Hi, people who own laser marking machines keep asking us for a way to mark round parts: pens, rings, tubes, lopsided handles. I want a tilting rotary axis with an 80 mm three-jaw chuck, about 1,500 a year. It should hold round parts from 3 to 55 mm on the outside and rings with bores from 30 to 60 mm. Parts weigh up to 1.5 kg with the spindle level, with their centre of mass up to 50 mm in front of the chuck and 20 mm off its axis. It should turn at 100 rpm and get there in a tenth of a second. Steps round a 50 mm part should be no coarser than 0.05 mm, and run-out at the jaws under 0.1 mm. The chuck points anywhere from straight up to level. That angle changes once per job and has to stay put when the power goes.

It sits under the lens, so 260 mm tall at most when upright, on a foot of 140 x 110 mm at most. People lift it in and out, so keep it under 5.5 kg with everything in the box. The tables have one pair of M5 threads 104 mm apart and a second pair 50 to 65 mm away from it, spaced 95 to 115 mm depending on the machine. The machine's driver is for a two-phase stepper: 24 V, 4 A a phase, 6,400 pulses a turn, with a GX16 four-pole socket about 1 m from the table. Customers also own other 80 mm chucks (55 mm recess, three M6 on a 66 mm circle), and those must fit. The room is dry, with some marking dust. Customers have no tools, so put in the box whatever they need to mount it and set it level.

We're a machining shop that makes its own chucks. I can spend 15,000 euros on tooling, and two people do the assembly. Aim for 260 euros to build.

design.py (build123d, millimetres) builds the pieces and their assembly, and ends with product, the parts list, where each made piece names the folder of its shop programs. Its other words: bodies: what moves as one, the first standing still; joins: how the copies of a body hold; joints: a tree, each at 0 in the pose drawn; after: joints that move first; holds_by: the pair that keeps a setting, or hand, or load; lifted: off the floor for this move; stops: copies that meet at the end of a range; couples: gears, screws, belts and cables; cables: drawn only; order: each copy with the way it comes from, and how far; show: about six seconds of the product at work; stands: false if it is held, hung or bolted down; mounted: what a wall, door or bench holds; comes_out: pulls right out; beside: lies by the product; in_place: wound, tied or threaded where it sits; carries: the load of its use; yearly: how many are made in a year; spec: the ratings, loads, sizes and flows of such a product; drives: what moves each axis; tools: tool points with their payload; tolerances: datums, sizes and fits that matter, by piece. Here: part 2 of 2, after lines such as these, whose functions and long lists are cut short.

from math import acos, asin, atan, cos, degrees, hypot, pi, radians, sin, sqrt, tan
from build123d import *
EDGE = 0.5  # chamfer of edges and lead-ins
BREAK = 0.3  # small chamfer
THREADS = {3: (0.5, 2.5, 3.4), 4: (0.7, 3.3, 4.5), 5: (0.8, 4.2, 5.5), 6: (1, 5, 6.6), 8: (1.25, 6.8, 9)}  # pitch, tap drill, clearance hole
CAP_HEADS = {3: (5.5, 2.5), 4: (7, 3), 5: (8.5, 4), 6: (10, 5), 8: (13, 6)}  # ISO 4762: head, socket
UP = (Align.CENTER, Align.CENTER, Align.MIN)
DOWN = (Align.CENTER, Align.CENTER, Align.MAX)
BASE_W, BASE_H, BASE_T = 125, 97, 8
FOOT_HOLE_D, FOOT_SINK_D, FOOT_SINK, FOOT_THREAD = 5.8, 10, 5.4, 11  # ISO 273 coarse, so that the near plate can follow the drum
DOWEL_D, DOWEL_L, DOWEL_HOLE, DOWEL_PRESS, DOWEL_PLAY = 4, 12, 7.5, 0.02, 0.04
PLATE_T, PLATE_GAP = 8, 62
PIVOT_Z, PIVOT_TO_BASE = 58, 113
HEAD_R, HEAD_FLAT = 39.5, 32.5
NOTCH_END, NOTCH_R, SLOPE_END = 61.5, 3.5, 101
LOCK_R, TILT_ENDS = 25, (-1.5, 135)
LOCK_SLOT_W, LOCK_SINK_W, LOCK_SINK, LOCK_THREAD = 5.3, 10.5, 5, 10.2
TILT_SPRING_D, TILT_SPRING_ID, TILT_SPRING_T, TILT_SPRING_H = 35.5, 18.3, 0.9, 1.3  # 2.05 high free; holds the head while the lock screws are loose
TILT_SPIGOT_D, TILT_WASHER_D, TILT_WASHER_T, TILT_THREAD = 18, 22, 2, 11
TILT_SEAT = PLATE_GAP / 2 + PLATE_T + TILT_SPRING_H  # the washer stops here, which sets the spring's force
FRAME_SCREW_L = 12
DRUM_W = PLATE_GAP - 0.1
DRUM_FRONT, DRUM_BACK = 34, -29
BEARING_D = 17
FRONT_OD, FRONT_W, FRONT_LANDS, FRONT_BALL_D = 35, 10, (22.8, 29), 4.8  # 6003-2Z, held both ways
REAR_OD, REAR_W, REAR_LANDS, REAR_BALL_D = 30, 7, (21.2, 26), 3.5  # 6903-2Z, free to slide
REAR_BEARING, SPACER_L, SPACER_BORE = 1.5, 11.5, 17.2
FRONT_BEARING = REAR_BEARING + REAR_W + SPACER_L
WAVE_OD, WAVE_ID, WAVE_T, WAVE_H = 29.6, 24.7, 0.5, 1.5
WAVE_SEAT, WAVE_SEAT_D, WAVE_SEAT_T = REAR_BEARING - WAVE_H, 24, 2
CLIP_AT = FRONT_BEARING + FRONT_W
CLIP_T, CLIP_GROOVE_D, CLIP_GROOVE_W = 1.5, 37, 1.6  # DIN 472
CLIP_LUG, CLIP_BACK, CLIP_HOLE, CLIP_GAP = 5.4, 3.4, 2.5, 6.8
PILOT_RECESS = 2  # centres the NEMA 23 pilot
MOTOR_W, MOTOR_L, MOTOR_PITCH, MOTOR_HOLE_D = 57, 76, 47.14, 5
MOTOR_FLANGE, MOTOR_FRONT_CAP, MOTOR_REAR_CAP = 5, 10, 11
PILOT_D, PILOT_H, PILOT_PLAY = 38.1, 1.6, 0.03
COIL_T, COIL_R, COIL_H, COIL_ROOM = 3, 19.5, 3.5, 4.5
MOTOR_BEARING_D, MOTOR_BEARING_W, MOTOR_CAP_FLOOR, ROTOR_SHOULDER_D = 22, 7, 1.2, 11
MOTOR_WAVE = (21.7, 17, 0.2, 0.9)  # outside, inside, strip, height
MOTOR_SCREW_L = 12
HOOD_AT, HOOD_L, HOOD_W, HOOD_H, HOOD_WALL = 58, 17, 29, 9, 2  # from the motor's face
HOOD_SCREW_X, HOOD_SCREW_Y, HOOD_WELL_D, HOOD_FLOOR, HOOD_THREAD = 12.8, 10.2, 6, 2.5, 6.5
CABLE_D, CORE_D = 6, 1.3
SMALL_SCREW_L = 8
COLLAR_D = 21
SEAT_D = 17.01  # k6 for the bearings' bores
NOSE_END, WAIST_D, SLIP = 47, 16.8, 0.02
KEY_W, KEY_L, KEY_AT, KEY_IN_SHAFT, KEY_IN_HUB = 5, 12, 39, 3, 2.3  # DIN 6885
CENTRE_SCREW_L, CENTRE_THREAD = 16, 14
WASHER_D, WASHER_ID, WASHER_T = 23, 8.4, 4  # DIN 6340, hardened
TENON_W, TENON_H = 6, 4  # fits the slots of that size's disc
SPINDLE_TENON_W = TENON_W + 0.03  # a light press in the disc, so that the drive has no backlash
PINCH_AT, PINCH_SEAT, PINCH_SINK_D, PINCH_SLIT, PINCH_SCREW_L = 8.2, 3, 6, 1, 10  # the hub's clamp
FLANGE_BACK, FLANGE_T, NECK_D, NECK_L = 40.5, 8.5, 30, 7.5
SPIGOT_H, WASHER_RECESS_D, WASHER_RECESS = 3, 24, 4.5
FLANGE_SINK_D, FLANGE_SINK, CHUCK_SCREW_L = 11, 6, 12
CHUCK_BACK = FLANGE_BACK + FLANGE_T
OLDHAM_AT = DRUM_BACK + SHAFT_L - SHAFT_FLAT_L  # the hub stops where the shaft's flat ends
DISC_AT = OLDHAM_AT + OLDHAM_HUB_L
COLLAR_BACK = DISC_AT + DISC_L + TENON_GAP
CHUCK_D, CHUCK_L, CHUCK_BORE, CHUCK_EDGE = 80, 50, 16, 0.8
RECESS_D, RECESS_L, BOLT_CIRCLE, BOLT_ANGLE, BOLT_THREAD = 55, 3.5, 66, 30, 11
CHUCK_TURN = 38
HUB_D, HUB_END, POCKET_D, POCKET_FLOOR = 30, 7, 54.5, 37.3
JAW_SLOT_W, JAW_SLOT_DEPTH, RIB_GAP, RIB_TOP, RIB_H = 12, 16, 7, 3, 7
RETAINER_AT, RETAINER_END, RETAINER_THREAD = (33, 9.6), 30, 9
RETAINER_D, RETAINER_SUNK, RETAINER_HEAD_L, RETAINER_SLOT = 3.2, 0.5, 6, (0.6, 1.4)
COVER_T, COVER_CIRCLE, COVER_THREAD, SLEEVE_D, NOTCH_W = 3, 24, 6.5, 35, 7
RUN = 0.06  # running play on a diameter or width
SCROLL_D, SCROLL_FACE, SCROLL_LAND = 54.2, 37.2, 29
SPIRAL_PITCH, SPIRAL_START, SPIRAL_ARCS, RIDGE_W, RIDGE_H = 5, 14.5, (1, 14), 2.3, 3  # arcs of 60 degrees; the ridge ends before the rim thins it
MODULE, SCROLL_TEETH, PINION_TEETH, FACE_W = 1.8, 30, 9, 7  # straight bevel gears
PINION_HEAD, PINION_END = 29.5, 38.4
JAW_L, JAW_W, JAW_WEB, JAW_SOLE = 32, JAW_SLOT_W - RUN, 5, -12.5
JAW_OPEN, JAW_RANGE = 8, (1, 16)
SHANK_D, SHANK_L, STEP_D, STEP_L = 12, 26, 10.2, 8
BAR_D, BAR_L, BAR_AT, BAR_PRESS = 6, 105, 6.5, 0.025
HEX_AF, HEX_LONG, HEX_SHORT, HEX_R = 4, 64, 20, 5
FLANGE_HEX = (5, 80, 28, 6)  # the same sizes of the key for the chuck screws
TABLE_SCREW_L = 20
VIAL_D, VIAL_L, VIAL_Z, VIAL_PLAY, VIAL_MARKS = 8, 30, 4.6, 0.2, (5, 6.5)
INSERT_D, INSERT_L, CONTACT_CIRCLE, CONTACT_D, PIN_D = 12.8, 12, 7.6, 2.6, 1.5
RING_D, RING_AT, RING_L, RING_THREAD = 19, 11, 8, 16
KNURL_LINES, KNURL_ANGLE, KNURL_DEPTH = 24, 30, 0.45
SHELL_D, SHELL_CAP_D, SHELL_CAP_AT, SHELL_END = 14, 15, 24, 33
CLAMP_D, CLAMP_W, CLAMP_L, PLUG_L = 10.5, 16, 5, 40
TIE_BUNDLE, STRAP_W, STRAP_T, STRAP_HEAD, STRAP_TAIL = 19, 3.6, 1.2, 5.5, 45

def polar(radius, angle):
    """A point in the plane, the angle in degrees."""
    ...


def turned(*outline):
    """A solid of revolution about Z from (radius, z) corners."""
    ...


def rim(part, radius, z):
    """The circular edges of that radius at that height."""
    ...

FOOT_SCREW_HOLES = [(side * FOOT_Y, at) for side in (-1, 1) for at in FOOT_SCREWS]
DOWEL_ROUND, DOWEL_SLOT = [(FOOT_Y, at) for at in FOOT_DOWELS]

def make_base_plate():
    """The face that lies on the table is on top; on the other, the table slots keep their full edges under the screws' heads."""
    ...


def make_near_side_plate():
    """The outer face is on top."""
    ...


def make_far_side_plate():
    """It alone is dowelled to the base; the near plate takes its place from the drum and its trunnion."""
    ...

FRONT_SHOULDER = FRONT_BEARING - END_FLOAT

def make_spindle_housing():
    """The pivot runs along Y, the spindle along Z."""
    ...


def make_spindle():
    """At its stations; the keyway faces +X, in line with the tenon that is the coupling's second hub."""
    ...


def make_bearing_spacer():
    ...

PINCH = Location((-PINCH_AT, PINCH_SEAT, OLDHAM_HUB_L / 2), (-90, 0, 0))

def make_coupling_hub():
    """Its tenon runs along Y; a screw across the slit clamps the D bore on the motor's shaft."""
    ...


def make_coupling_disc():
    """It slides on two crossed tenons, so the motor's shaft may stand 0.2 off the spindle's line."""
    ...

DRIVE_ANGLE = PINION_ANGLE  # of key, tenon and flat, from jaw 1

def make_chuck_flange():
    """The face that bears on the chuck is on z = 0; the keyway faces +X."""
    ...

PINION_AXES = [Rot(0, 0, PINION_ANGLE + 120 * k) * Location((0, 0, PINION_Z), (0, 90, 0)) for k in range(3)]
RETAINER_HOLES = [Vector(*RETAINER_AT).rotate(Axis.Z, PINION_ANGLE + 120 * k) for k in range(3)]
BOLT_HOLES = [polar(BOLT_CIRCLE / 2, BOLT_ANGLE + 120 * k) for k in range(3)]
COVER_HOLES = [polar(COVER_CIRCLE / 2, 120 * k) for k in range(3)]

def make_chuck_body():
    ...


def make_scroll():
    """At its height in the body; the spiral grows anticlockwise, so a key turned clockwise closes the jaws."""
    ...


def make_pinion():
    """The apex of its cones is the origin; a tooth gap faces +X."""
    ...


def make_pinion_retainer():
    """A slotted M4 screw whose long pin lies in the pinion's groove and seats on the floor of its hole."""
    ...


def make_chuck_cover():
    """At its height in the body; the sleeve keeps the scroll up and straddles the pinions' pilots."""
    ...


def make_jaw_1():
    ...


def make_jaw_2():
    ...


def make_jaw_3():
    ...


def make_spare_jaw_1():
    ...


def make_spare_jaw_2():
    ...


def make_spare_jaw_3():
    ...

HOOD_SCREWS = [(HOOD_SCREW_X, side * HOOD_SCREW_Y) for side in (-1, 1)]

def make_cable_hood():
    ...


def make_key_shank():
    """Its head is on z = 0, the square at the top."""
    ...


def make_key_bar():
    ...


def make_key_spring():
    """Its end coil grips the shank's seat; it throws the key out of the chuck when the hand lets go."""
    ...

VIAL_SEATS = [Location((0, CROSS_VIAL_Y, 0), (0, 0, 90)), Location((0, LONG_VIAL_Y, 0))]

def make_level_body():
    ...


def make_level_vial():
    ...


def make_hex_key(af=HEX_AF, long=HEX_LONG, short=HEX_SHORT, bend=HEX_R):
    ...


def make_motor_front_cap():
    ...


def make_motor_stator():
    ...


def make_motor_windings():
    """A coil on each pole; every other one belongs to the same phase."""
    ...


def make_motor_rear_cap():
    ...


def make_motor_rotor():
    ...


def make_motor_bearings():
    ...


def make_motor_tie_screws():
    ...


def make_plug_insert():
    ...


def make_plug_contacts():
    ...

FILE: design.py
def make_plug_shell():
    clamp = PLUG_L - CLAMP_L / 2 - EDGE
    with BuildPart() as shell:
        add(turned((INSERT_D / 2 - 1, INSERT_L), (RING_THREAD / 2 - BREAK, INSERT_L), (RING_THREAD / 2 - BREAK, RING_AT + RING_L - 1.5), (SHELL_D / 2, RING_AT + RING_L - 1.5),
                   (SHELL_D / 2, SHELL_CAP_AT), (SHELL_CAP_D / 2, SHELL_CAP_AT), (SHELL_CAP_D / 2, SHELL_END - 1), (CLAMP_D / 2, SHELL_END), (CLAMP_D / 2, PLUG_L),
                   (CABLE_D / 2, PLUG_L), (CABLE_D / 2, SHELL_END - 2), (INSERT_D / 2 - 1, SHELL_END - 3)))
        with Locations(*[Location((side * (CLAMP_W / 2 - 2), 0, clamp), (90, 0, 0)) for side in (-1, 1)]):  # the clamp's ears and screws
            Box(4, CLAMP_L, 4)
            Cylinder(1.8, 7.5)
            with Locations((0, 0, 3.75), (0, 0, -3.75)):
                Box(4, 0.6, 1.4, mode=Mode.SUBTRACT)
    return shell.part


def make_plug_ring():
    with BuildPart() as ring:
        with Locations((0, 0, RING_AT)):
            Cylinder(RING_D / 2, RING_L, align=UP)
            chamfer(ring.edges().filter_by(GeomType.CIRCLE), CHUCK_EDGE)
            Hole(SHELL_D / 2)
            Cylinder(RING_THREAD / 2, RING_L - 1.5, align=UP, mode=Mode.SUBTRACT)
        for hand in (-1, 1):  # crossed knurl
            with Locations(*[at * Pos(0, 0, RING_AT + RING_L / 2) * Rot(hand * KNURL_ANGLE, 0, 45) for at in PolarLocations(RING_D / 2, KNURL_LINES)]):
                Box(KNURL_DEPTH * sqrt(2), KNURL_DEPTH * sqrt(2), 2 * RING_L, mode=Mode.SUBTRACT)
    return ring.part


def make_cable_tie():
    """Round a bundle along Y; the tail leaves the head toward -X."""
    with BuildPart() as tie:
        with BuildSketch(Plane.XZ):
            Circle(TIE_BUNDLE / 2 + STRAP_T)
            with Locations(Rot(0, 0, 20) * Pos(0, TIE_BUNDLE / 2)):
                Rectangle(STRAP_TAIL, STRAP_T, align=(Align.MAX, Align.MIN))
            Circle(TIE_BUNDLE / 2, mode=Mode.SUBTRACT)
        extrude(amount=STRAP_W / 2, both=True)
        with Locations(Rot(0, -20, 0) * Pos(0, 0, TIE_BUNDLE / 2)):
            Box(STRAP_HEAD, STRAP_HEAD, STRAP_W, align=UP)
    return tie.part


# Standard parts

def cap_screw(size, length):
    head, socket = CAP_HEADS[size]
    with BuildPart() as screw:
        Cylinder(head / 2, size, align=UP)
        Cylinder(size / 2, length, align=DOWN)
        chamfer(rim(screw, head / 2, size) + rim(screw, size / 2, -length), size / 10)
        with BuildSketch(Plane.XY.offset(size)):
            RegularPolygon(socket / 2, 6, major_radius=False)
        extrude(amount=-0.55 * size, mode=Mode.SUBTRACT)
    return screw.part


def make_cover_screw():
    with BuildPart() as screw:
        add(turned((0, 0), (0, -SMALL_SCREW_L), (1.2, -SMALL_SCREW_L), (1.5, BREAK - SMALL_SCREW_L), (1.5, -1.86), (3.36, 0)))
        with BuildSketch():
            RegularPolygon(1, 6, major_radius=False)
        extrude(amount=-1.3, mode=Mode.SUBTRACT)
    return screw.part


def make_hood_screw():
    with BuildPart() as screw:
        Cylinder(2.8, 2.4, align=UP)
        Cylinder(1.5, SMALL_SCREW_L, align=DOWN)
        fillet(rim(screw, 2.8, 2.4), 1.2)
        with Locations((0, 0, 2.4), Location((0, 0, 2.4), (0, 0, 90))):
            Box(3, 0.7, 1.4, align=DOWN, mode=Mode.SUBTRACT)
    return screw.part


def make_dowel():
    with BuildPart() as dowel:
        Cylinder(DOWEL_D / 2, DOWEL_L, align=UP)
        chamfer(dowel.edges().filter_by(GeomType.CIRCLE), 0.4)
    return dowel.part


def plain_ring(outer, inner, height):
    with BuildPart() as ring:
        Cylinder(outer / 2, height, align=UP)
        Hole(inner / 2)
    return ring.part


def outer_ring(outside, width, lands, ball):
    with BuildPart() as ring:
        add(plain_ring(outside, lands[1], width))
        with Locations((0, 0, BREAK)):
            add(plain_ring(outside, lands[0] + 0.1, width - 2 * BREAK))
        with Locations((0, 0, width / 2)):
            Torus((BEARING_D + outside) / 4, ball / 2)
    return ring.part


def inner_ring(outside, width, lands, ball):
    with BuildPart() as ring:
        add(plain_ring(lands[0], BEARING_D, width))
        with Locations((0, 0, width / 2)):
            Torus((BEARING_D + outside) / 4, ball / 2 + SLIP, mode=Mode.SUBTRACT)
    return ring.part


def wave_washer(outer, inner, strip, height):
    wave = (height - strip) / 2
    rims = [Edge.make_spline([polar(d / 2, a) + (0, 0, wave + wave * cos(radians(3 * a))) for a in range(0, 360, 10)], periodic=True) for d in (inner, outer)]
    with BuildPart() as washer:
        extrude(Face.make_surface_from_curves(*rims), amount=strip, dir=(0, 0, 1))
    return washer.part


def make_tilt_spring():
    """As pressed in use: the outer rim bears on the side plate at z = 0, the inner one on the washer."""
    inner, outer = TILT_SPRING_ID / 2, TILT_SPRING_D / 2
    return turned((inner, TILT_SPRING_H - TILT_SPRING_T), (outer, 0), (outer, TILT_SPRING_T), (inner, TILT_SPRING_H))


def make_circlip():
    outer = CLIP_GROOVE_D / 2
    reach, across = outer - CLIP_LUG + CLIP_HOLE, CLIP_GAP / 2 + CLIP_HOLE
    turn = asin(across / reach)
    with BuildPart() as ring:
        with BuildSketch() as flat:
            Circle(outer + CLIP_BACK)
            with Locations((0, -0.2 * CLIP_BACK)):
                Circle(outer - 0.8 * CLIP_BACK, mode=Mode.SUBTRACT)
            with Locations(Rot(0, 0, degrees(turn)) * Pos(-CLIP_GAP / 4, -outer)):
                Rectangle(2 * CLIP_HOLE + CLIP_GAP / 2, 2 * CLIP_LUG)
            mirror(about=Plane.YZ)
            Circle(outer, mode=Mode.INTERSECT)
            Rectangle(CLIP_GAP, 2 * outer, align=(Align.CENTER, Align.MAX), mode=Mode.SUBTRACT)
            fillet(flat.vertices(), 0.2 * CLIP_BACK)
            with Locations(*[(side * across, -reach * cos(turn)) for side in (-1, 1)]):
                Circle(CLIP_HOLE / 2, mode=Mode.SUBTRACT)
        extrude(amount=CLIP_T)
    return ring.part


def make_parallel_key():
    with BuildPart() as key:
        with BuildSketch():
            SlotOverall(KEY_L, KEY_W)
        extrude(amount=KEY_W)
        chamfer(key.edges().group_by(Axis.Z)[0] + key.edges().group_by(Axis.Z)[-1], BREAK)
    return key.part


BASE = Plane((PIVOT_TO_BASE, 0, 0), x_dir=(0, 1, 0), z_dir=(1, 0, 0)).location
HEAD = Location((0, 0, PIVOT_Z), (0, TILT_ENDS[0], 0)) * Plane((0, 0, 0), x_dir=(0, 0, 1), z_dir=(-1, 0, 0)).location
MOTOR = HEAD * Pos(0, 0, DRUM_BACK)
HOOD = MOTOR * Location((MOTOR_W / 2, 0, -HOOD_AT), (0, 90, 0))
SPINDLE = HEAD * Rot(0, 0, CHUCK_TURN + DRIVE_ANGLE)
CHUCK = HEAD * Location((0, 0, CHUCK_BACK), (0, 0, CHUCK_TURN))
JAWS = [CHUCK * Rot(0, 0, 120 * k) * Pos(JAW_OPEN, 0, CHUCK_L) for k in range(3)]
LOCKS = [HEAD * Location((0, side * (PLATE_GAP / 2 + PLATE_T - LOCK_SINK), LOCK_R), (-side * 90, 0, 0)) for side in (-1, 1)]
TRUNNIONS = [HEAD * Location((0, side * (PLATE_GAP / 2 + PLATE_T), 0), (-side * 90, 0, 0)) for side in (-1, 1)]
PLUG = Location((-101, 108, 31), (0, 0, 24)) * Rot(0, 104, 0)
HANK = Location((0, 106, TIE_BUNDLE / 2 + STRAP_T), (0, 0, -14))
CHUCK_KEY = Location((21, -71, SHANK_D / 2), (0, 0, -10)) * Rot(90, 0, 0)
HEX_KEY = Location((1, -85.5, HEX_AF / 2), (0, 0, -8))
FLANGE_HEX_KEY = Location((-58, -158, FLANGE_HEX[0] / 2), (0, 0, 176))
LEVEL = Location((-91, -117, 0), (0, 0, -18))
SPARE_JAWS = [Location((x, y, JAW_W / 2), (0, 0, -12)) * Rot(90, 0, 180) for x, y in ((-10, -135), (26, -139), (62, -141))]
SCREW_LEAN = degrees(atan((CAP_HEADS[5][0] - 5) / 2 / TABLE_SCREW_L))
TABLE_SCREWS = [Location((x, y, CAP_HEADS[5][0] / 2), (0, 0, a)) * Rot(SCREW_LEAN - 90, 0, 0) for x, y, a in ((-26, -92, -25), (-36, -93, -21), (-46, -94, -15), (-55.5, -96, -6))]


def place(location, *point):
    """A point given in that location's coordinates."""
    return [round(v, 3) for v in (location * Pos(*point)).position]


def way(location, *direction):
    """A direction given in that location's coordinates."""
    return [round(v, 6) for v in (location * Pos(*direction)).position - location.position]


def copies(name, count):
    return [f"{name}-{k + 1}" for k in range(count)]


if __name__ == "__main__":
    frame_screw, dowel, pinion, retainer = cap_screw(5, FRAME_SCREW_L), make_dowel(), make_pinion(), make_pinion_retainer()
    motor_screw, chuck_screw, table_screw = cap_screw(4, MOTOR_SCREW_L), cap_screw(6, CHUCK_SCREW_L), cap_screw(5, TABLE_SCREW_L)
    front_bearing, rear_bearing = (FRONT_OD, FRONT_W, FRONT_LANDS, FRONT_BALL_D), (REAR_OD, REAR_W, REAR_LANDS, REAR_BALL_D)
    cover_screw, hood_screw, vial = make_cover_screw(), make_hood_screw(), make_level_vial()
    tilt_spring, tilt_washer = make_tilt_spring(), plain_ring(TILT_WASHER_D, THREADS[6][2], TILT_WASHER_T)
    assembly = Compound(children=[
        BASE * make_base_plate(),  # Base plate-1
        Location((0, -PLATE_GAP / 2, PIVOT_Z), (90, 0, 0)) * make_near_side_plate(),  # Near side plate-1
        Location((0, PLATE_GAP / 2, PIVOT_Z), (-90, 0, 0)) * make_far_side_plate(),  # Far side plate-1
        *[BASE * Pos(x, y, BASE_T - FOOT_SINK) * frame_screw for x, y in FOOT_SCREW_HOLES],  # Foot screw
        *[BASE * Pos(x, y, -DOWEL_HOLE) * dowel for x, y in (DOWEL_ROUND, DOWEL_SLOT)],  # Foot dowel
        *[at * frame_screw for at in LOCKS],  # Lock screw
        *[at * tilt_spring for at in TRUNNIONS],  # Tilt spring
        *[at * Pos(0, 0, TILT_SPRING_H) * tilt_washer for at in TRUNNIONS],  # Tilt washer
        *[at * Pos(0, 0, TILT_SPRING_H + TILT_WASHER_T) * chuck_screw for at in TRUNNIONS],  # Tilt screw with thread lock
        HEAD * make_spindle_housing(),  # Spindle housing-1
        HEAD * Pos(0, 0, FRONT_BEARING) * outer_ring(*front_bearing),  # Front bearing outer ring-1
        HEAD * Pos(0, 0, FRONT_BEARING) * inner_ring(*front_bearing),  # Front bearing inner ring-1
        HEAD * Pos(0, 0, REAR_BEARING) * outer_ring(*rear_bearing),  # Rear bearing outer ring-1
        HEAD * Pos(0, 0, REAR_BEARING) * inner_ring(*rear_bearing),  # Rear bearing inner ring-1
        HEAD * Pos(0, 0, WAVE_SEAT) * wave_washer(WAVE_OD, WAVE_ID, WAVE_T, WAVE_H),  # Wave washer-1
        HEAD * Pos(0, 0, CLIP_AT) * make_circlip(),  # Circlip-1
        MOTOR * make_motor_front_cap(),  # Motor front cap-1
        MOTOR * make_motor_stator(),  # Motor stator-1
        MOTOR * make_motor_rear_cap(),  # Motor rear cap-1
        MOTOR * make_motor_windings(),  # Motor windings-1
        MOTOR * make_motor_bearings(),  # Motor bearings-1
        MOTOR * Pos(0, 0, MOTOR_CAP_FLOOR - MOTOR_L) * wave_washer(*MOTOR_WAVE),  # Motor wave washer-1
        MOTOR * make_motor_tie_screws(),  # Motor tie screws-1
        SPINDLE * Pos(0, 0, DRUM_BACK) * make_motor_rotor(),  # Motor rotor-1
        *[MOTOR * at * Location((0, 0, -MOTOR_FLANGE), (180, 0, 0)) * motor_screw for at in GridLocations(MOTOR_PITCH, MOTOR_PITCH, 2, 2)],  # Motor screw with thread lock
        HOOD * make_cable_hood(),  # Cable hood-1
        *[HOOD * Pos(x, y, HOOD_FLOOR) * hood_screw for x, y in HOOD_SCREWS],  # Hood screw
        SPINDLE * make_spindle(),  # Spindle-1
        SPINDLE * Pos(0, 0, REAR_BEARING + REAR_W) * make_bearing_spacer(),  # Bearing spacer-1
        SPINDLE * Pos(0, 0, OLDHAM_AT) * make_coupling_hub(),  # Coupling hub-1
        SPINDLE * Pos(0, 0, OLDHAM_AT) * PINCH * cap_screw(3, PINCH_SCREW_L),  # Clamp screw with thread lock-1
        SPINDLE * Pos(0, 0, DISC_AT) * make_coupling_disc(),  # Coupling disc-1
        SPINDLE * Location((BEARING_D / 2 - KEY_IN_SHAFT, 0, KEY_AT), (0, 90, 0)) * make_parallel_key(),  # Parallel key-1
        SPINDLE * Pos(0, 0, CHUCK_BACK) * make_chuck_flange(),  # Chuck flange-1
        CHUCK * Pos(0, 0, SPIGOT_H - WASHER_RECESS) * plain_ring(WASHER_D, WASHER_ID, WASHER_T),  # Centre washer-1
        CHUCK * Pos(0, 0, SPIGOT_H - WASHER_RECESS + WASHER_T) * cap_screw(8, CENTRE_SCREW_L),  # Centre screw with thread lock-1
        *[CHUCK * Location((at.X, at.Y, FLANGE_SINK - FLANGE_T), (180, 0, 0)) * chuck_screw for at in BOLT_HOLES],  # Chuck screw with thread lock
        CHUCK * make_chuck_body(),  # Chuck body-1
        CHUCK * make_scroll(),  # Scroll-1
        *[CHUCK * axis * pinion for axis in PINION_AXES],  # Pinion
        *[CHUCK * Location((at.X, at.Y, RETAINER_SUNK), (180, 0, 0)) * retainer for at in RETAINER_HOLES],  # Pinion retainer
        CHUCK * make_chuck_cover(),  # Chuck cover-1
        *[CHUCK * Location((at.X, at.Y, HUB_END - COVER_T + 0.04), (180, 0, 0)) * cover_screw for at in COVER_HOLES],  # Cover screw
        JAWS[0] * make_jaw_1(),  # Jaw 1-1
        JAWS[1] * make_jaw_2(),  # Jaw 2-1
        JAWS[2] * make_jaw_3(),  # Jaw 3-1
        PLUG * make_plug_shell(),  # Plug shell-1
        PLUG * make_plug_ring(),  # Plug ring-1
        PLUG * make_plug_insert(),  # Plug insert-1
        PLUG * make_plug_contacts(),  # Plug contacts-1
        HANK * Rot(0, 0, 90) * make_cable_tie(),  # Cable tie-1
        SPARE_JAWS[0] * make_spare_jaw_1(),  # Spare jaw 1-1
        SPARE_JAWS[1] * make_spare_jaw_3(),  # Spare jaw 3-1
        SPARE_JAWS[2] * make_spare_jaw_2(),  # Spare jaw 2-1
        CHUCK_KEY * make_key_shank(),  # Key shank-1
        CHUCK_KEY * Location((0, 0, BAR_AT), (0, 90, 0)) * make_key_bar(),  # Key bar-1
        CHUCK_KEY * Pos(0, 0, SHANK_L) * make_key_spring(),  # Key spring-1
        HEX_KEY * make_hex_key(),  # Hex key-1
        FLANGE_HEX_KEY * make_hex_key(*FLANGE_HEX),  # Flange hex key-1
        *[at * table_screw for at in TABLE_SCREWS],  # Table screw
        LEVEL * make_level_body(),  # Level body-1
        *[LEVEL * seat * Location((0, 0, VIAL_Z), (90, 0, 0)) * vial for seat in VIAL_SEATS],  # Level vial
    ])


def made(folder, material, finish, **more):
    return {"folder": folder, "material": material, "finish": finish, **more}


def bought(name, material, finish, grams, **more):
    return {"bought": name, "material": material, "finish": finish, "grams": grams, **more}


def thread(male, size, start, end):
    return {"male": male, "d": size, "pitch": THREADS[size][0], "from": list(start), "to": list(end)}


def put(names, direction, travel):
    return {"put": names if isinstance(names, list) else [names], "from": list(direction), "travel": travel}


def run_through(stations):
    """Cable points (body, position, direction); one without a direction takes that of the arc through its neighbours."""
    chords = [Vector(*b[1]) - Vector(*a[1]) for a, b in zip(stations, stations[1:])]
    ways = [(a / a.length**2 + b / b.length**2).normalized() for a, b in zip([chords[0], *chords], [*chords, chords[-1]])]
    return [[*station, [round(v, 3) for v in along]][:3] for station, along in zip(stations, ways)]


def hank_loop(end, reach, aside, radius, lie):
    """Round one end of the tied hank: 1 is the right, -1 the left."""
    centre = Vector(end * (reach - radius), aside, lie)
    return [("frame", place(HANK, *(centre + polar(end * radius, angle))), way(HANK, *polar(end, angle + 90))) for angle in range(-110, 111, 55)]


def through_tie(toward, at):
    return [("frame", place(HANK, toward * x, at.X, at.Y)) for x in (-8, 8)]


def hank_turn(k, right, left):
    """Turn k from the floor up: round the right end, through the tie, round the left end and back through the tie."""
    out, back = polar(CABLE_D + 0.2, 60 * k - 60), polar(CABLE_D + 0.2, 240 - 60 * k)
    return [*hank_loop(1, *right, out.Y), *through_tie(-1, out), *hank_loop(-1, *left, out.Y), *through_tie(1, back)]


ALUMINIUM, TURNING_STEEL = "aluminium 6061-T6", "free-cutting steel 11SMnPb30"
GEAR_STEEL, JAW_STEEL = "case-hardening steel 16MnCr5", "alloy steel 42CrMo4"
STEPPER = "NEMA stepper motor 23, 57 x 76, D shaft 8, 2 N m, 4 A, two-phase"
GX16 = "GX16-4 cable plug with bare insert, 4 sockets, 5 A"
MOTOR_CASE = ["Motor front cap-1", "Motor stator-1", "Motor rear cap-1", "Motor windings-1", "Motor bearings-1", "Motor wave washer-1", "Motor tie screws-1"]
PLUG_PARTS = ["Plug shell-1", "Plug ring-1", "Plug insert-1", "Plug contacts-1"]
LOOSE_KIT = ["Spare jaw 1-1", "Spare jaw 2-1", "Spare jaw 3-1", "Hex key-1", "Flange hex key-1", *copies("Table screw", 4)]
FRONT, BACK, TOP = way(HEAD, 0, 0, 1), way(HEAD, 0, 0, -1), way(HEAD, 1, 0, 0)
ON_BASE, UNDER_BASE, ABOVE = way(BASE, 0, 0, -1), way(BASE, 0, 0, 1), (0, 0, 1)
PIVOT, TILT_RANGE = [0, 0, PIVOT_Z], TILT_ENDS[1] - TILT_ENDS[0]
GEAR_RATIO, JAW_FEED = -PINION_TEETH / SCROLL_TEETH, -SPIRAL_PITCH / 360
JAW_TRAVEL = [end - JAW_OPEN for end in JAW_RANGE]
KEY_TRAVEL = [round(mm / JAW_FEED / GEAR_RATIO) for mm in JAW_TRAVEL]
LOCK_TURNS, PAYLOAD = 12, 1.5
LOOSE = {"near lock": 180, "far lock": 180}
CABLE_DROP = [(68, 2, 94), (54, 7, 98), (39, 17, 101), (24, 35, 98), (11, 54, 82), (-2, 72, 62), (-8, 83, 42), (-1, 86, 22), (18, 82, 9)]
CORE_COLOURS = ("red", "green", "yellow", "blue")

product = {
    "name": "Tilting rotary axis with 80 mm three-jaw chuck",
    "yearly": 1500,
    "pieces": {
        "Base plate": made("base_plate", ALUMINIUM, "aluminium"),
        "Near side plate": made("near_side_plate", ALUMINIUM, "aluminium"),
        "Far side plate": made("far_side_plate", ALUMINIUM, "aluminium"),
        "Spindle housing": made("spindle_housing", ALUMINIUM, "aluminium"),
        "Spindle": made("spindle", "steel C45", "ground steel"),
        "Bearing spacer": made("bearing_spacer", TURNING_STEEL, "bright steel"),
        "Chuck flange": made("chuck_flange", ALUMINIUM, "aluminium"),
        "Chuck body": made("chuck_body", "cast iron", "ground steel",
                           threads=[thread(False, 4, (at.X, at.Y, 0), (at.X, at.Y, RETAINER_THREAD)) for at in RETAINER_HOLES]),
        "Scroll": made("scroll", GEAR_STEEL, "ground steel"),
        "Pinion": made("pinion", GEAR_STEEL, "bright steel"),
        "Pinion retainer": made("pinion_retainer", TURNING_STEEL, "blackened steel", threads=[thread(True, 4, (0, 0, 0), (0, 0, -RETAINER_HEAD_L))]),
        "Chuck cover": made("chuck_cover", ALUMINIUM, "aluminium"),
        **{f"Jaw {k}": made(f"jaw_{k}", JAW_STEEL, "dark grey steel") for k in (1, 2, 3)},
        **{f"Spare jaw {k}": made(f"spare_jaw_{k}", JAW_STEEL, "dark grey steel") for k in (1, 2, 3)},
        "Cable hood": made("cable_hood", "ABS", "black plastic"),
        "Key shank": made("key_shank", "steel C45", "bright steel"),
        "Key bar": made("key_bar", "steel C45", "bright steel"),
        "Key spring": made("key_spring", "spring steel", "blackened steel"),
        "Level body": made("level_body", "ABS", "#ff6a2a plastic"),
        "Foot screw": {"bought": f"ISO4762 M5x{FRAME_SCREW_L}", "finish": "stainless steel"},
        "Lock screw": {"bought": f"ISO4762 M5x{FRAME_SCREW_L}", "finish": "stainless steel"},
        "Tilt screw with thread lock": {"bought": f"ISO4762 M6x{CHUCK_SCREW_L}", "finish": "stainless steel"},
        "Table screw": {"bought": f"ISO4762 M5x{TABLE_SCREW_L}", "finish": "stainless steel"},
        "Motor screw with thread lock": {"bought": f"ISO4762 M4x{MOTOR_SCREW_L}", "finish": "blackened steel"},
        "Chuck screw with thread lock": {"bought": f"ISO4762 M6x{CHUCK_SCREW_L}"},
        "Centre screw with thread lock": {"bought": f"ISO4762 M8x{CENTRE_SCREW_L}", "finish": "blackened steel"},
        "Clamp screw with thread lock": {"bought": f"ISO4762 M3x{PINCH_SCREW_L}"},
        "Cover screw": {"bought": f"ISO10642 M3x{SMALL_SCREW_L}"},
        "Hood screw": {"bought": f"ISO7045 M3x{SMALL_SCREW_L}", "finish": "blackened steel"},
        "Foot dowel": {"bought": f"ISO2338 {DOWEL_D}x{DOWEL_L}"},
        "Front bearing outer ring": {"bought": "BEARING 6003"},
        "Front bearing inner ring": {"bought": "BEARING 6003"},
        "Rear bearing outer ring": {"bought": "BEARING 6903"},
        "Rear bearing inner ring": {"bought": "BEARING 6903"},
        "Coupling hub": bought("Oldham coupling clamp hub 25 x 10, D bore 8, 4 N m", "aluminium", "aluminium", 12,
                               threads=[thread(False, 3, place(PINCH, 0, 0, -PINCH_SEAT - PINCH_SLIT / 2), place(PINCH, 0, 0, -PINCH_SCREW_L - 1))]),
        "Coupling disc": bought("Oldham coupling disc 25 x 9.5, through bore 10, 4 N m", "acetal", "black plastic", 4.5),
        "Centre washer": bought("clamping washer DIN 6340 8.4 x 23 x 4, hardened 350 HV", "hardened steel", "blackened steel", 11.3),
        "Wave washer": bought("wave spring washer for a 30 mm bearing seat, 29.6 x 24.7 x 0.5, 2.5 high free, 80 N at 1.5", "spring steel", "bright steel", 0.8, flexible=True),
        "Circlip": bought("bore circlip DIN 472 35 x 1.5, groove 37 x 1.6", "spring steel", "blackened spring steel", 3.3),
        "Tilt spring": bought("disc spring DIN 2093 C 35.5 x 18.3 x 0.9, 2.05 high free", "spring steel", "blackened spring steel", 5.1, flexible=True),
        "Tilt washer": bought("plain washer 6.6 x 22 x 2, steel", "steel", "bright steel", 5.4),
        "Parallel key": bought("parallel key DIN6885 A 5 x 5 x 12, steel C45", "steel C45", "bright steel", 2.1),
        "Motor front cap": bought(STEPPER, "die-cast aluminium", "black paint", 50),
        "Motor stator": bought(STEPPER, "laminated steel", "#3d393b paint", 470),
        "Motor rear cap": bought(STEPPER, "die-cast aluminium", "black paint", 50,
                                 threads=[thread(False, 3, (MOTOR_W / 2, y, -HOOD_AT - x), (MOTOR_W / 2 - HOOD_THREAD, y, -HOOD_AT - x)) for x, y in HOOD_SCREWS]),
        "Motor windings": bought(STEPPER, "enamelled copper wire", "copper", 70),
        "Motor bearings": bought(STEPPER, "bearing steel", "bright steel", 24),
        "Motor wave washer": bought(STEPPER, "spring steel", "bright steel", 0.2, flexible=True),
        "Motor tie screws": bought(STEPPER, "steel", "blackened steel", 16),
        "Motor rotor": bought(STEPPER, "steel", "ground steel", 380),
        "Plug shell": bought(GX16, "zinc alloy, nickel plated", "nickel", 13),
        "Plug ring": bought(GX16, "zinc alloy, nickel plated", "nickel", 5),
        "Plug insert": bought(GX16, "phenolic", "black plastic", 1.8),
        "Plug contacts": bought(GX16, "brass, silver plated", "brass", 1.6),
        "Cable tie": bought("cable tie 3.6 x 120, nylon, 180 N", "pa66", "natural white nylon", 0.7, flexible=True),
        "Hex key": bought("hexagon key 4 mm", "chrome-vanadium steel", "nickel", 8.7),
        "Flange hex key": bought("hexagon key 5 mm", "chrome-vanadium steel", "nickel", 18),
        "Level vial": bought("spirit level vial 8 x 30", "acrylic", "#d6d95a plastic", 1.5),
    },
    "bodies": {
        "frame": ["Base plate-1", "Near side plate-1", "Far side plate-1"],
        "head": ["Spindle housing-1", "Front bearing outer ring-1", "Rear bearing outer ring-1", "Wave washer-1", "Circlip-1", *MOTOR_CASE,
                 *copies("Motor screw with thread lock", 4), "Cable hood-1", *copies("Hood screw", 2),
                 *copies("Tilt spring", 2), *copies("Tilt washer", 2), *copies("Tilt screw with thread lock", 2)],
        "near lock": ["Lock screw-1"],
        "far lock": ["Lock screw-2"],
        "chuck": ["Spindle-1", "Front bearing inner ring-1", "Rear bearing inner ring-1", "Bearing spacer-1",
                  "Coupling disc-1", "Coupling hub-1", "Clamp screw with thread lock-1", "Motor rotor-1",
                  "Parallel key-1", "Chuck flange-1", "Centre washer-1", "Centre screw with thread lock-1", *copies("Chuck screw with thread lock", 3), "Chuck body-1",
                  *copies("Pinion retainer", 3), "Chuck cover-1", *copies("Cover screw", 3)],
        "scroll": ["Scroll-1"],
        **{f"pinion {k}": [f"Pinion-{k}"] for k in (1, 2, 3)},
        **{f"jaw {k}": [f"Jaw {k}-1"] for k in (1, 2, 3)},
    },

    "joins": [
        *[[name, "Far side plate-1", "press"] for name in copies("Foot dowel", 2)],
        *[[f"{end} bearing inner ring-1", "Spindle-1", "press"] for end in ("Front", "Rear")],
        ["Coupling hub-1", "Motor rotor-1", "clamp"],
        ["Circlip-1", "Spindle housing-1", "snap"],
        ["Key bar-1", "Key shank-1", "press"],
        ["Key spring-1", "Key shank-1", "press"],
        *[[name, "Level body-1", "glue"] for name in copies("Level vial", 2)],
    ],
    "joints": [
        {"name": "tilt", "type": "hinge", "on": "frame", "moves": "head", "at": PIVOT, "axis": [0, 1, 0], "range": [0, TILT_RANGE],
         "after": LOOSE, "holds_by": ["Lock screw-1", "Near side plate-1"], "lifted": True},
        *[{"name": name, "type": "screw", "on": "head", "moves": name, "at": place(at, 0, 0, 0), "axis": way(at, 0, 0, 1),
           "pitch": THREADS[5][0], "range": [0, LOCK_TURNS * 360], "comes_out": True} for name, at in zip(LOOSE, LOCKS)],
        {"name": "spindle", "type": "hinge", "on": "head", "moves": "chuck", "at": PIVOT, "axis": FRONT},
        *[{"name": f"pinion {k + 1}", "type": "hinge", "on": "chuck", "moves": f"pinion {k + 1}", "at": place(CHUCK * axis, 0, 0, PINION_HEAD),
           "axis": way(CHUCK * axis, 0, 0, 1), **({"range": KEY_TRAVEL} if k == 2 else {})} for k, axis in enumerate(PINION_AXES)],
        {"name": "scroll", "type": "hinge", "on": "chuck", "moves": "scroll", "at": place(CHUCK, 0, 0, SCROLL_LAND), "axis": FRONT},
        # Up to the rated sizes (11 from the axis closing, 13 opening) two teeth of each jaw bear; past their range the jaws wind out, for the spare set
        *[{"name": f"jaw {k + 1}", "type": "slide", "on": "chuck", "moves": f"jaw {k + 1}", "at": place(at, JAW_L / 2, 0, -RIB_TOP),
           "axis": way(at, 1, 0, 0), "range": JAW_TRAVEL, "comes_out": True} for k, at in enumerate(JAWS)],
    ],
    "stops": [{"joint": "tilt", "at": end, "between": ["Lock screw-1", "Near side plate-1"]} for end in (0, TILT_RANGE)],
    "couples": [
        {"follows": "scroll", "drive": "pinion 3", "ratio": GEAR_RATIO, "between": ["Scroll-1", "Pinion-3"]},
        *[{"follows": f"pinion {k}", "drive": "scroll", "ratio": 1 / GEAR_RATIO, "between": [f"Pinion-{k}", "Scroll-1"]} for k in (1, 2)],
        *[{"follows": f"jaw {k}", "drive": "scroll", "ratio": JAW_FEED, "between": [f"Jaw {k}-1", "Scroll-1"]} for k in (1, 2, 3)],
    ],
    "drives": [{"joint": "spindle", "by": ["Motor stator-1", "Motor rotor-1"], "rated": 1, "peak": 2, "speed": 600, "brake": False}],
    "tools": [{"on": "Chuck body-1", "at": place(CHUCK, 0, 0, CHUCK_L), "payload_kg": PAYLOAD}],
    # Supply: 24 V in the host's cabinet, through its microstep driver, set to 4 A a phase at most; the host's stop button cuts that driver.
    # Stepper motor: GX16-4 plug (5 A a contact), four-core cable, pins 1 and 2 to phase A, 3 and 4 to phase B.
    # The unit has no brake, encoder, sensor, fan or board.
    "cables": [
        {"d": CABLE_D, "finish": "black rubber", "through": run_through([
            *[("head", place(HOOD, x, 0, CABLE_D / 2)) for x in (2 * HOOD_WALL, -2 * HOOD_WALL)],
            *[("frame", at) for at in CABLE_DROP],
            *hank_turn(0, (84, 0, 26), (84, -4, 21)),
            *hank_turn(1, (80, 2, 22), (80, 8, 22)),
            *hank_turn(2, (86, 0, 24), (74, -4, 20)),
            *hank_loop(1, 76, -2, 20, CABLE_D),
            *through_tie(-1, Vector()),
            *[("frame", place(HANK, *at)) for at in ((-24, 4, 1), (-41, 11, 4))],
            *[("frame", place(PLUG, 0, 0, z)) for z in (PLUG_L + 10, PLUG_L, SHELL_CAP_AT)]])},
        *[{"d": CORE_D, "finish": f"{colour} plastic", "through": [
            ["head", place(HOOD, 2 * HOOD_WALL, y, CABLE_D / 2), BACK],
            ["head", place(MOTOR, COIL_R + COIL_H, y, MOTOR_REAR_CAP - MOTOR_L - COIL_T), way(MOTOR, -1, 0, 0)]]}
          for colour, y in zip(CORE_COLOURS, ((k - 1.5) * (CORE_D + 0.1) for k in range(4)))],
        *[{"d": CORE_D, "finish": f"{colour} plastic", "through": [
            ["frame", place(PLUG * Rot(0, 0, 45 + 90 * k), r, 0, z), way(PLUG, 0, 0, -1)] for r, z in ((CORE_D, SHELL_CAP_AT), (CONTACT_CIRCLE / 2, INSERT_L + 3))]}
          for k, colour in enumerate(CORE_COLOURS)],
    ],
    "order": [
        {"group": "chuck", "steps": [
            {"put": ["Chuck body-1"]},
            put("Scroll-1", BACK, 40),
            *[put(f"Pinion-{k + 1}", way(CHUCK * axis, 0, 0, 1), 35) for k, axis in enumerate(PINION_AXES)],
            put(copies("Pinion retainer", 3), BACK, 35),
            put("Chuck cover-1", BACK, 35),
            put(copies("Cover screw", 3), BACK, 15),
            *[put(f"Jaw {k + 1}-1", way(at, 1, 0, 0), 40) for k, at in enumerate(JAWS)],  # wound in by their dots, into the slots in which they were trued
            {"group": "flange", "steps": [{"put": ["Chuck flange-1"]}, put("Centre washer-1", FRONT, 10)]},
            put("@flange", BACK, 15),
            put(copies("Chuck screw with thread lock", 3), BACK, 25)]},
        {"group": "spindle", "steps": [
            {"put": ["Spindle-1"]},
            put(["Rear bearing inner ring-1", "Rear bearing outer ring-1"], FRONT, 55),
            put("Bearing spacer-1", FRONT, 45),
            put(["Front bearing inner ring-1", "Front bearing outer ring-1"], FRONT, 35),
            put("Parallel key-1", way(SPINDLE, 1, 0, 0), 10)]},
        {"group": "motor", "steps": [
            {"put": [*MOTOR_CASE, "Motor rotor-1"]},
            put("Coupling hub-1", FRONT, 25),
            put("Clamp screw with thread lock-1", way(SPINDLE * PINCH, 0, 0, 1), 25),
            put("Coupling disc-1", FRONT, 15)]},
        {"group": "far plate", "steps": [{"put": ["Far side plate-1"]}, put(copies("Foot dowel", 2), UNDER_BASE, 15)]},
        {"group": "head", "steps": [
            {"put": ["Spindle housing-1"]},
            put("Wave washer-1", FRONT, 45),
            put("@spindle", FRONT, 65),
            put("Circlip-1", FRONT, 25),
            put("@motor", BACK, 30),  # the spindle's key shows how its tenon lies; the disc plugs onto it, and nothing is tightened inside
            put(copies("Motor screw with thread lock", 4), BACK, 85),
            put("Cable hood-1", TOP, 15),
            put(copies("Hood screw", 2), TOP, 20),
            put("Near side plate-1", (0, -1, 0), 15),
            put("@far plate", (0, 1, 0), 15),
            put("Lock screw-1", (0, -1, 0), 20),
            put("Lock screw-2", (0, 1, 0), 20)]},
        {"put": ["Base plate-1"]},
        put("@head", ON_BASE, 20),
        put(copies("Foot screw", 4), UNDER_BASE, 20),  # the far plate first; then the near one, on a 0.1 feeler against the drum
        *[put(f"{name}-{k + 1}", (0, side, 0), 15) for name in ("Tilt spring", "Tilt washer", "Tilt screw with thread lock") for k, side in enumerate((-1, 1))],  # once the feeler is out
        put("@chuck", FRONT, 25),
        put("Centre screw with thread lock-1", FRONT, 85),  # 20 N m
        put(PLUG_PARTS, ABOVE, 30),  # soldered and clamped to the motor's cable
        {"put": ["Cable tie-1"], "in_place": "tied"},
        {"group": "key", "steps": [
            {"put": ["Key shank-1"]},
            put("Key bar-1", way(CHUCK_KEY, 1, 0, 0), 65),
            put("Key spring-1", way(CHUCK_KEY, 0, 0, 1), 30)]},
        put("@key", ABOVE, 30),
        {"group": "level", "steps": [{"put": ["Level body-1"]}, put(copies("Level vial", 2), (0, 0, -1), 15)]},
        put("@level", ABOVE, 30),
        put(LOOSE_KIT, ABOVE, 30),
    ],
    "show": [
        {"move": {"pinion 3": KEY_TRAVEL[0]}, "seconds": 1.2},
        {"move": LOOSE, "seconds": 0.4},
        {"move": {"tilt": 80}, "seconds": 1.4},
        {"move": dict.fromkeys(LOOSE, 0), "seconds": 0.4},
        {"move": {"spindle": 360}, "seconds": 2.6, "steady": True},
    ],
    "stands": False,
    "mounted": ["Base plate-1"],
    "beside": [*LOOSE_KIT, "Key shank-1", "Key bar-1", "Key spring-1", "Level body-1", *copies("Level vial", 2)],
    "carries": [{"on": ["Jaw 1-1", "Jaw 2-1", "Jaw 3-1"], "newtons": round(9.81 * PAYLOAD)}],
    "tolerances": {
        "Base plate": {"general": "ISO 2768-mK", "datums": [[0, BASE_H / 2, 0]], "features": [{"at": [*DOWEL_ROUND, BASE_T / 2], "size": "H7"}]},
        **{name: {"general": "ISO 2768-mK", "datums": [[PIVOT_TO_BASE, 0, PLATE_T / 2], [NOTCH_END, -hand * HEAD_R / 2, 0]],
                  "features": [{"at": [0, 0, PLATE_T / 2], "size": "H7", "position": 0.05}]} for name, hand in (("Near side plate", 1), ("Far side plate", -1))},
        "Spindle housing": {"general": "ISO 2768-mK", "datums": [[FRONT_OD / 2, 0, FRONT_BEARING + FRONT_W / 2], [FRONT_OD / 2 - 1, 0, FRONT_SHOULDER]],
                            "features": [{"at": [FRONT_OD / 2, 0, FRONT_BEARING + FRONT_W / 2], "size": "H7"},
                                         {"at": [REAR_OD / 2, 0, REAR_BEARING + REAR_W / 2], "size": "H7", "position": 0.02},
                                         {"at": [PILOT_D / 2, 0, DRUM_BACK + PILOT_RECESS / 2], "size": "H7", "position": 0.04},
                                         {"at": [CLIP_GROOVE_D / 2 - EDGE, 0, CLIP_AT + CLIP_T], "place": 0.05},  # sets the end float; checked with a groove gauge
                                         *[{"at": [LOCK_R, side * DRUM_W / 2, 0], "place": 0.05} for side in (-1, 1)],
                                         *[{"at": [TILT_SPIGOT_D / 3, side * TILT_SEAT, 0], "place": 0.1} for side in (-1, 1)]]},
        "Spindle": {"general": "ISO 2768-mK", "datums": [[-SEAT_D / 2, 0, FRONT_BEARING + FRONT_W / 2], [COLLAR_D / 2 - 1, 0, REAR_BEARING]],
                    "features": [{"at": [0, side * SPINDLE_TENON_W / 2, COLLAR_BACK - TENON_H / 2], "place": 0.015} for side in (-1, 1)]},
        "Chuck body": {"general": "ISO 2768-mK", "datums": [[-CHUCK_D / 2 + 3, 0, 0], [RECESS_D / 2, 0, RECESS_L / 2]],
                       "features": [{"at": [RECESS_D / 2, 0, RECESS_L / 2], "size": "H7"},
                                    {"at": [(HUB_D - RUN) / 2, 0, SCROLL_LAND], "size": "h8", "position": 0.05}]},
        "Chuck flange": {"general": "ISO 2768-mK", "datums": [[0, BOLT_CIRCLE / 2 + 4, 0], [-BEARING_D / 2, 0, -FLANGE_T]],
                         "features": [{"at": [(RECESS_D - SLIP) / 2, 0, SPIGOT_H / 2], "size": "h7", "position": 0.03}]},
    },
    "spec": {"grams": 4700, "volts": 24, "mates": [["Spindle housing-1", "NEMA 23"], ["Chuck flange-1", f"PCD {BOLT_CIRCLE}"]]},
}
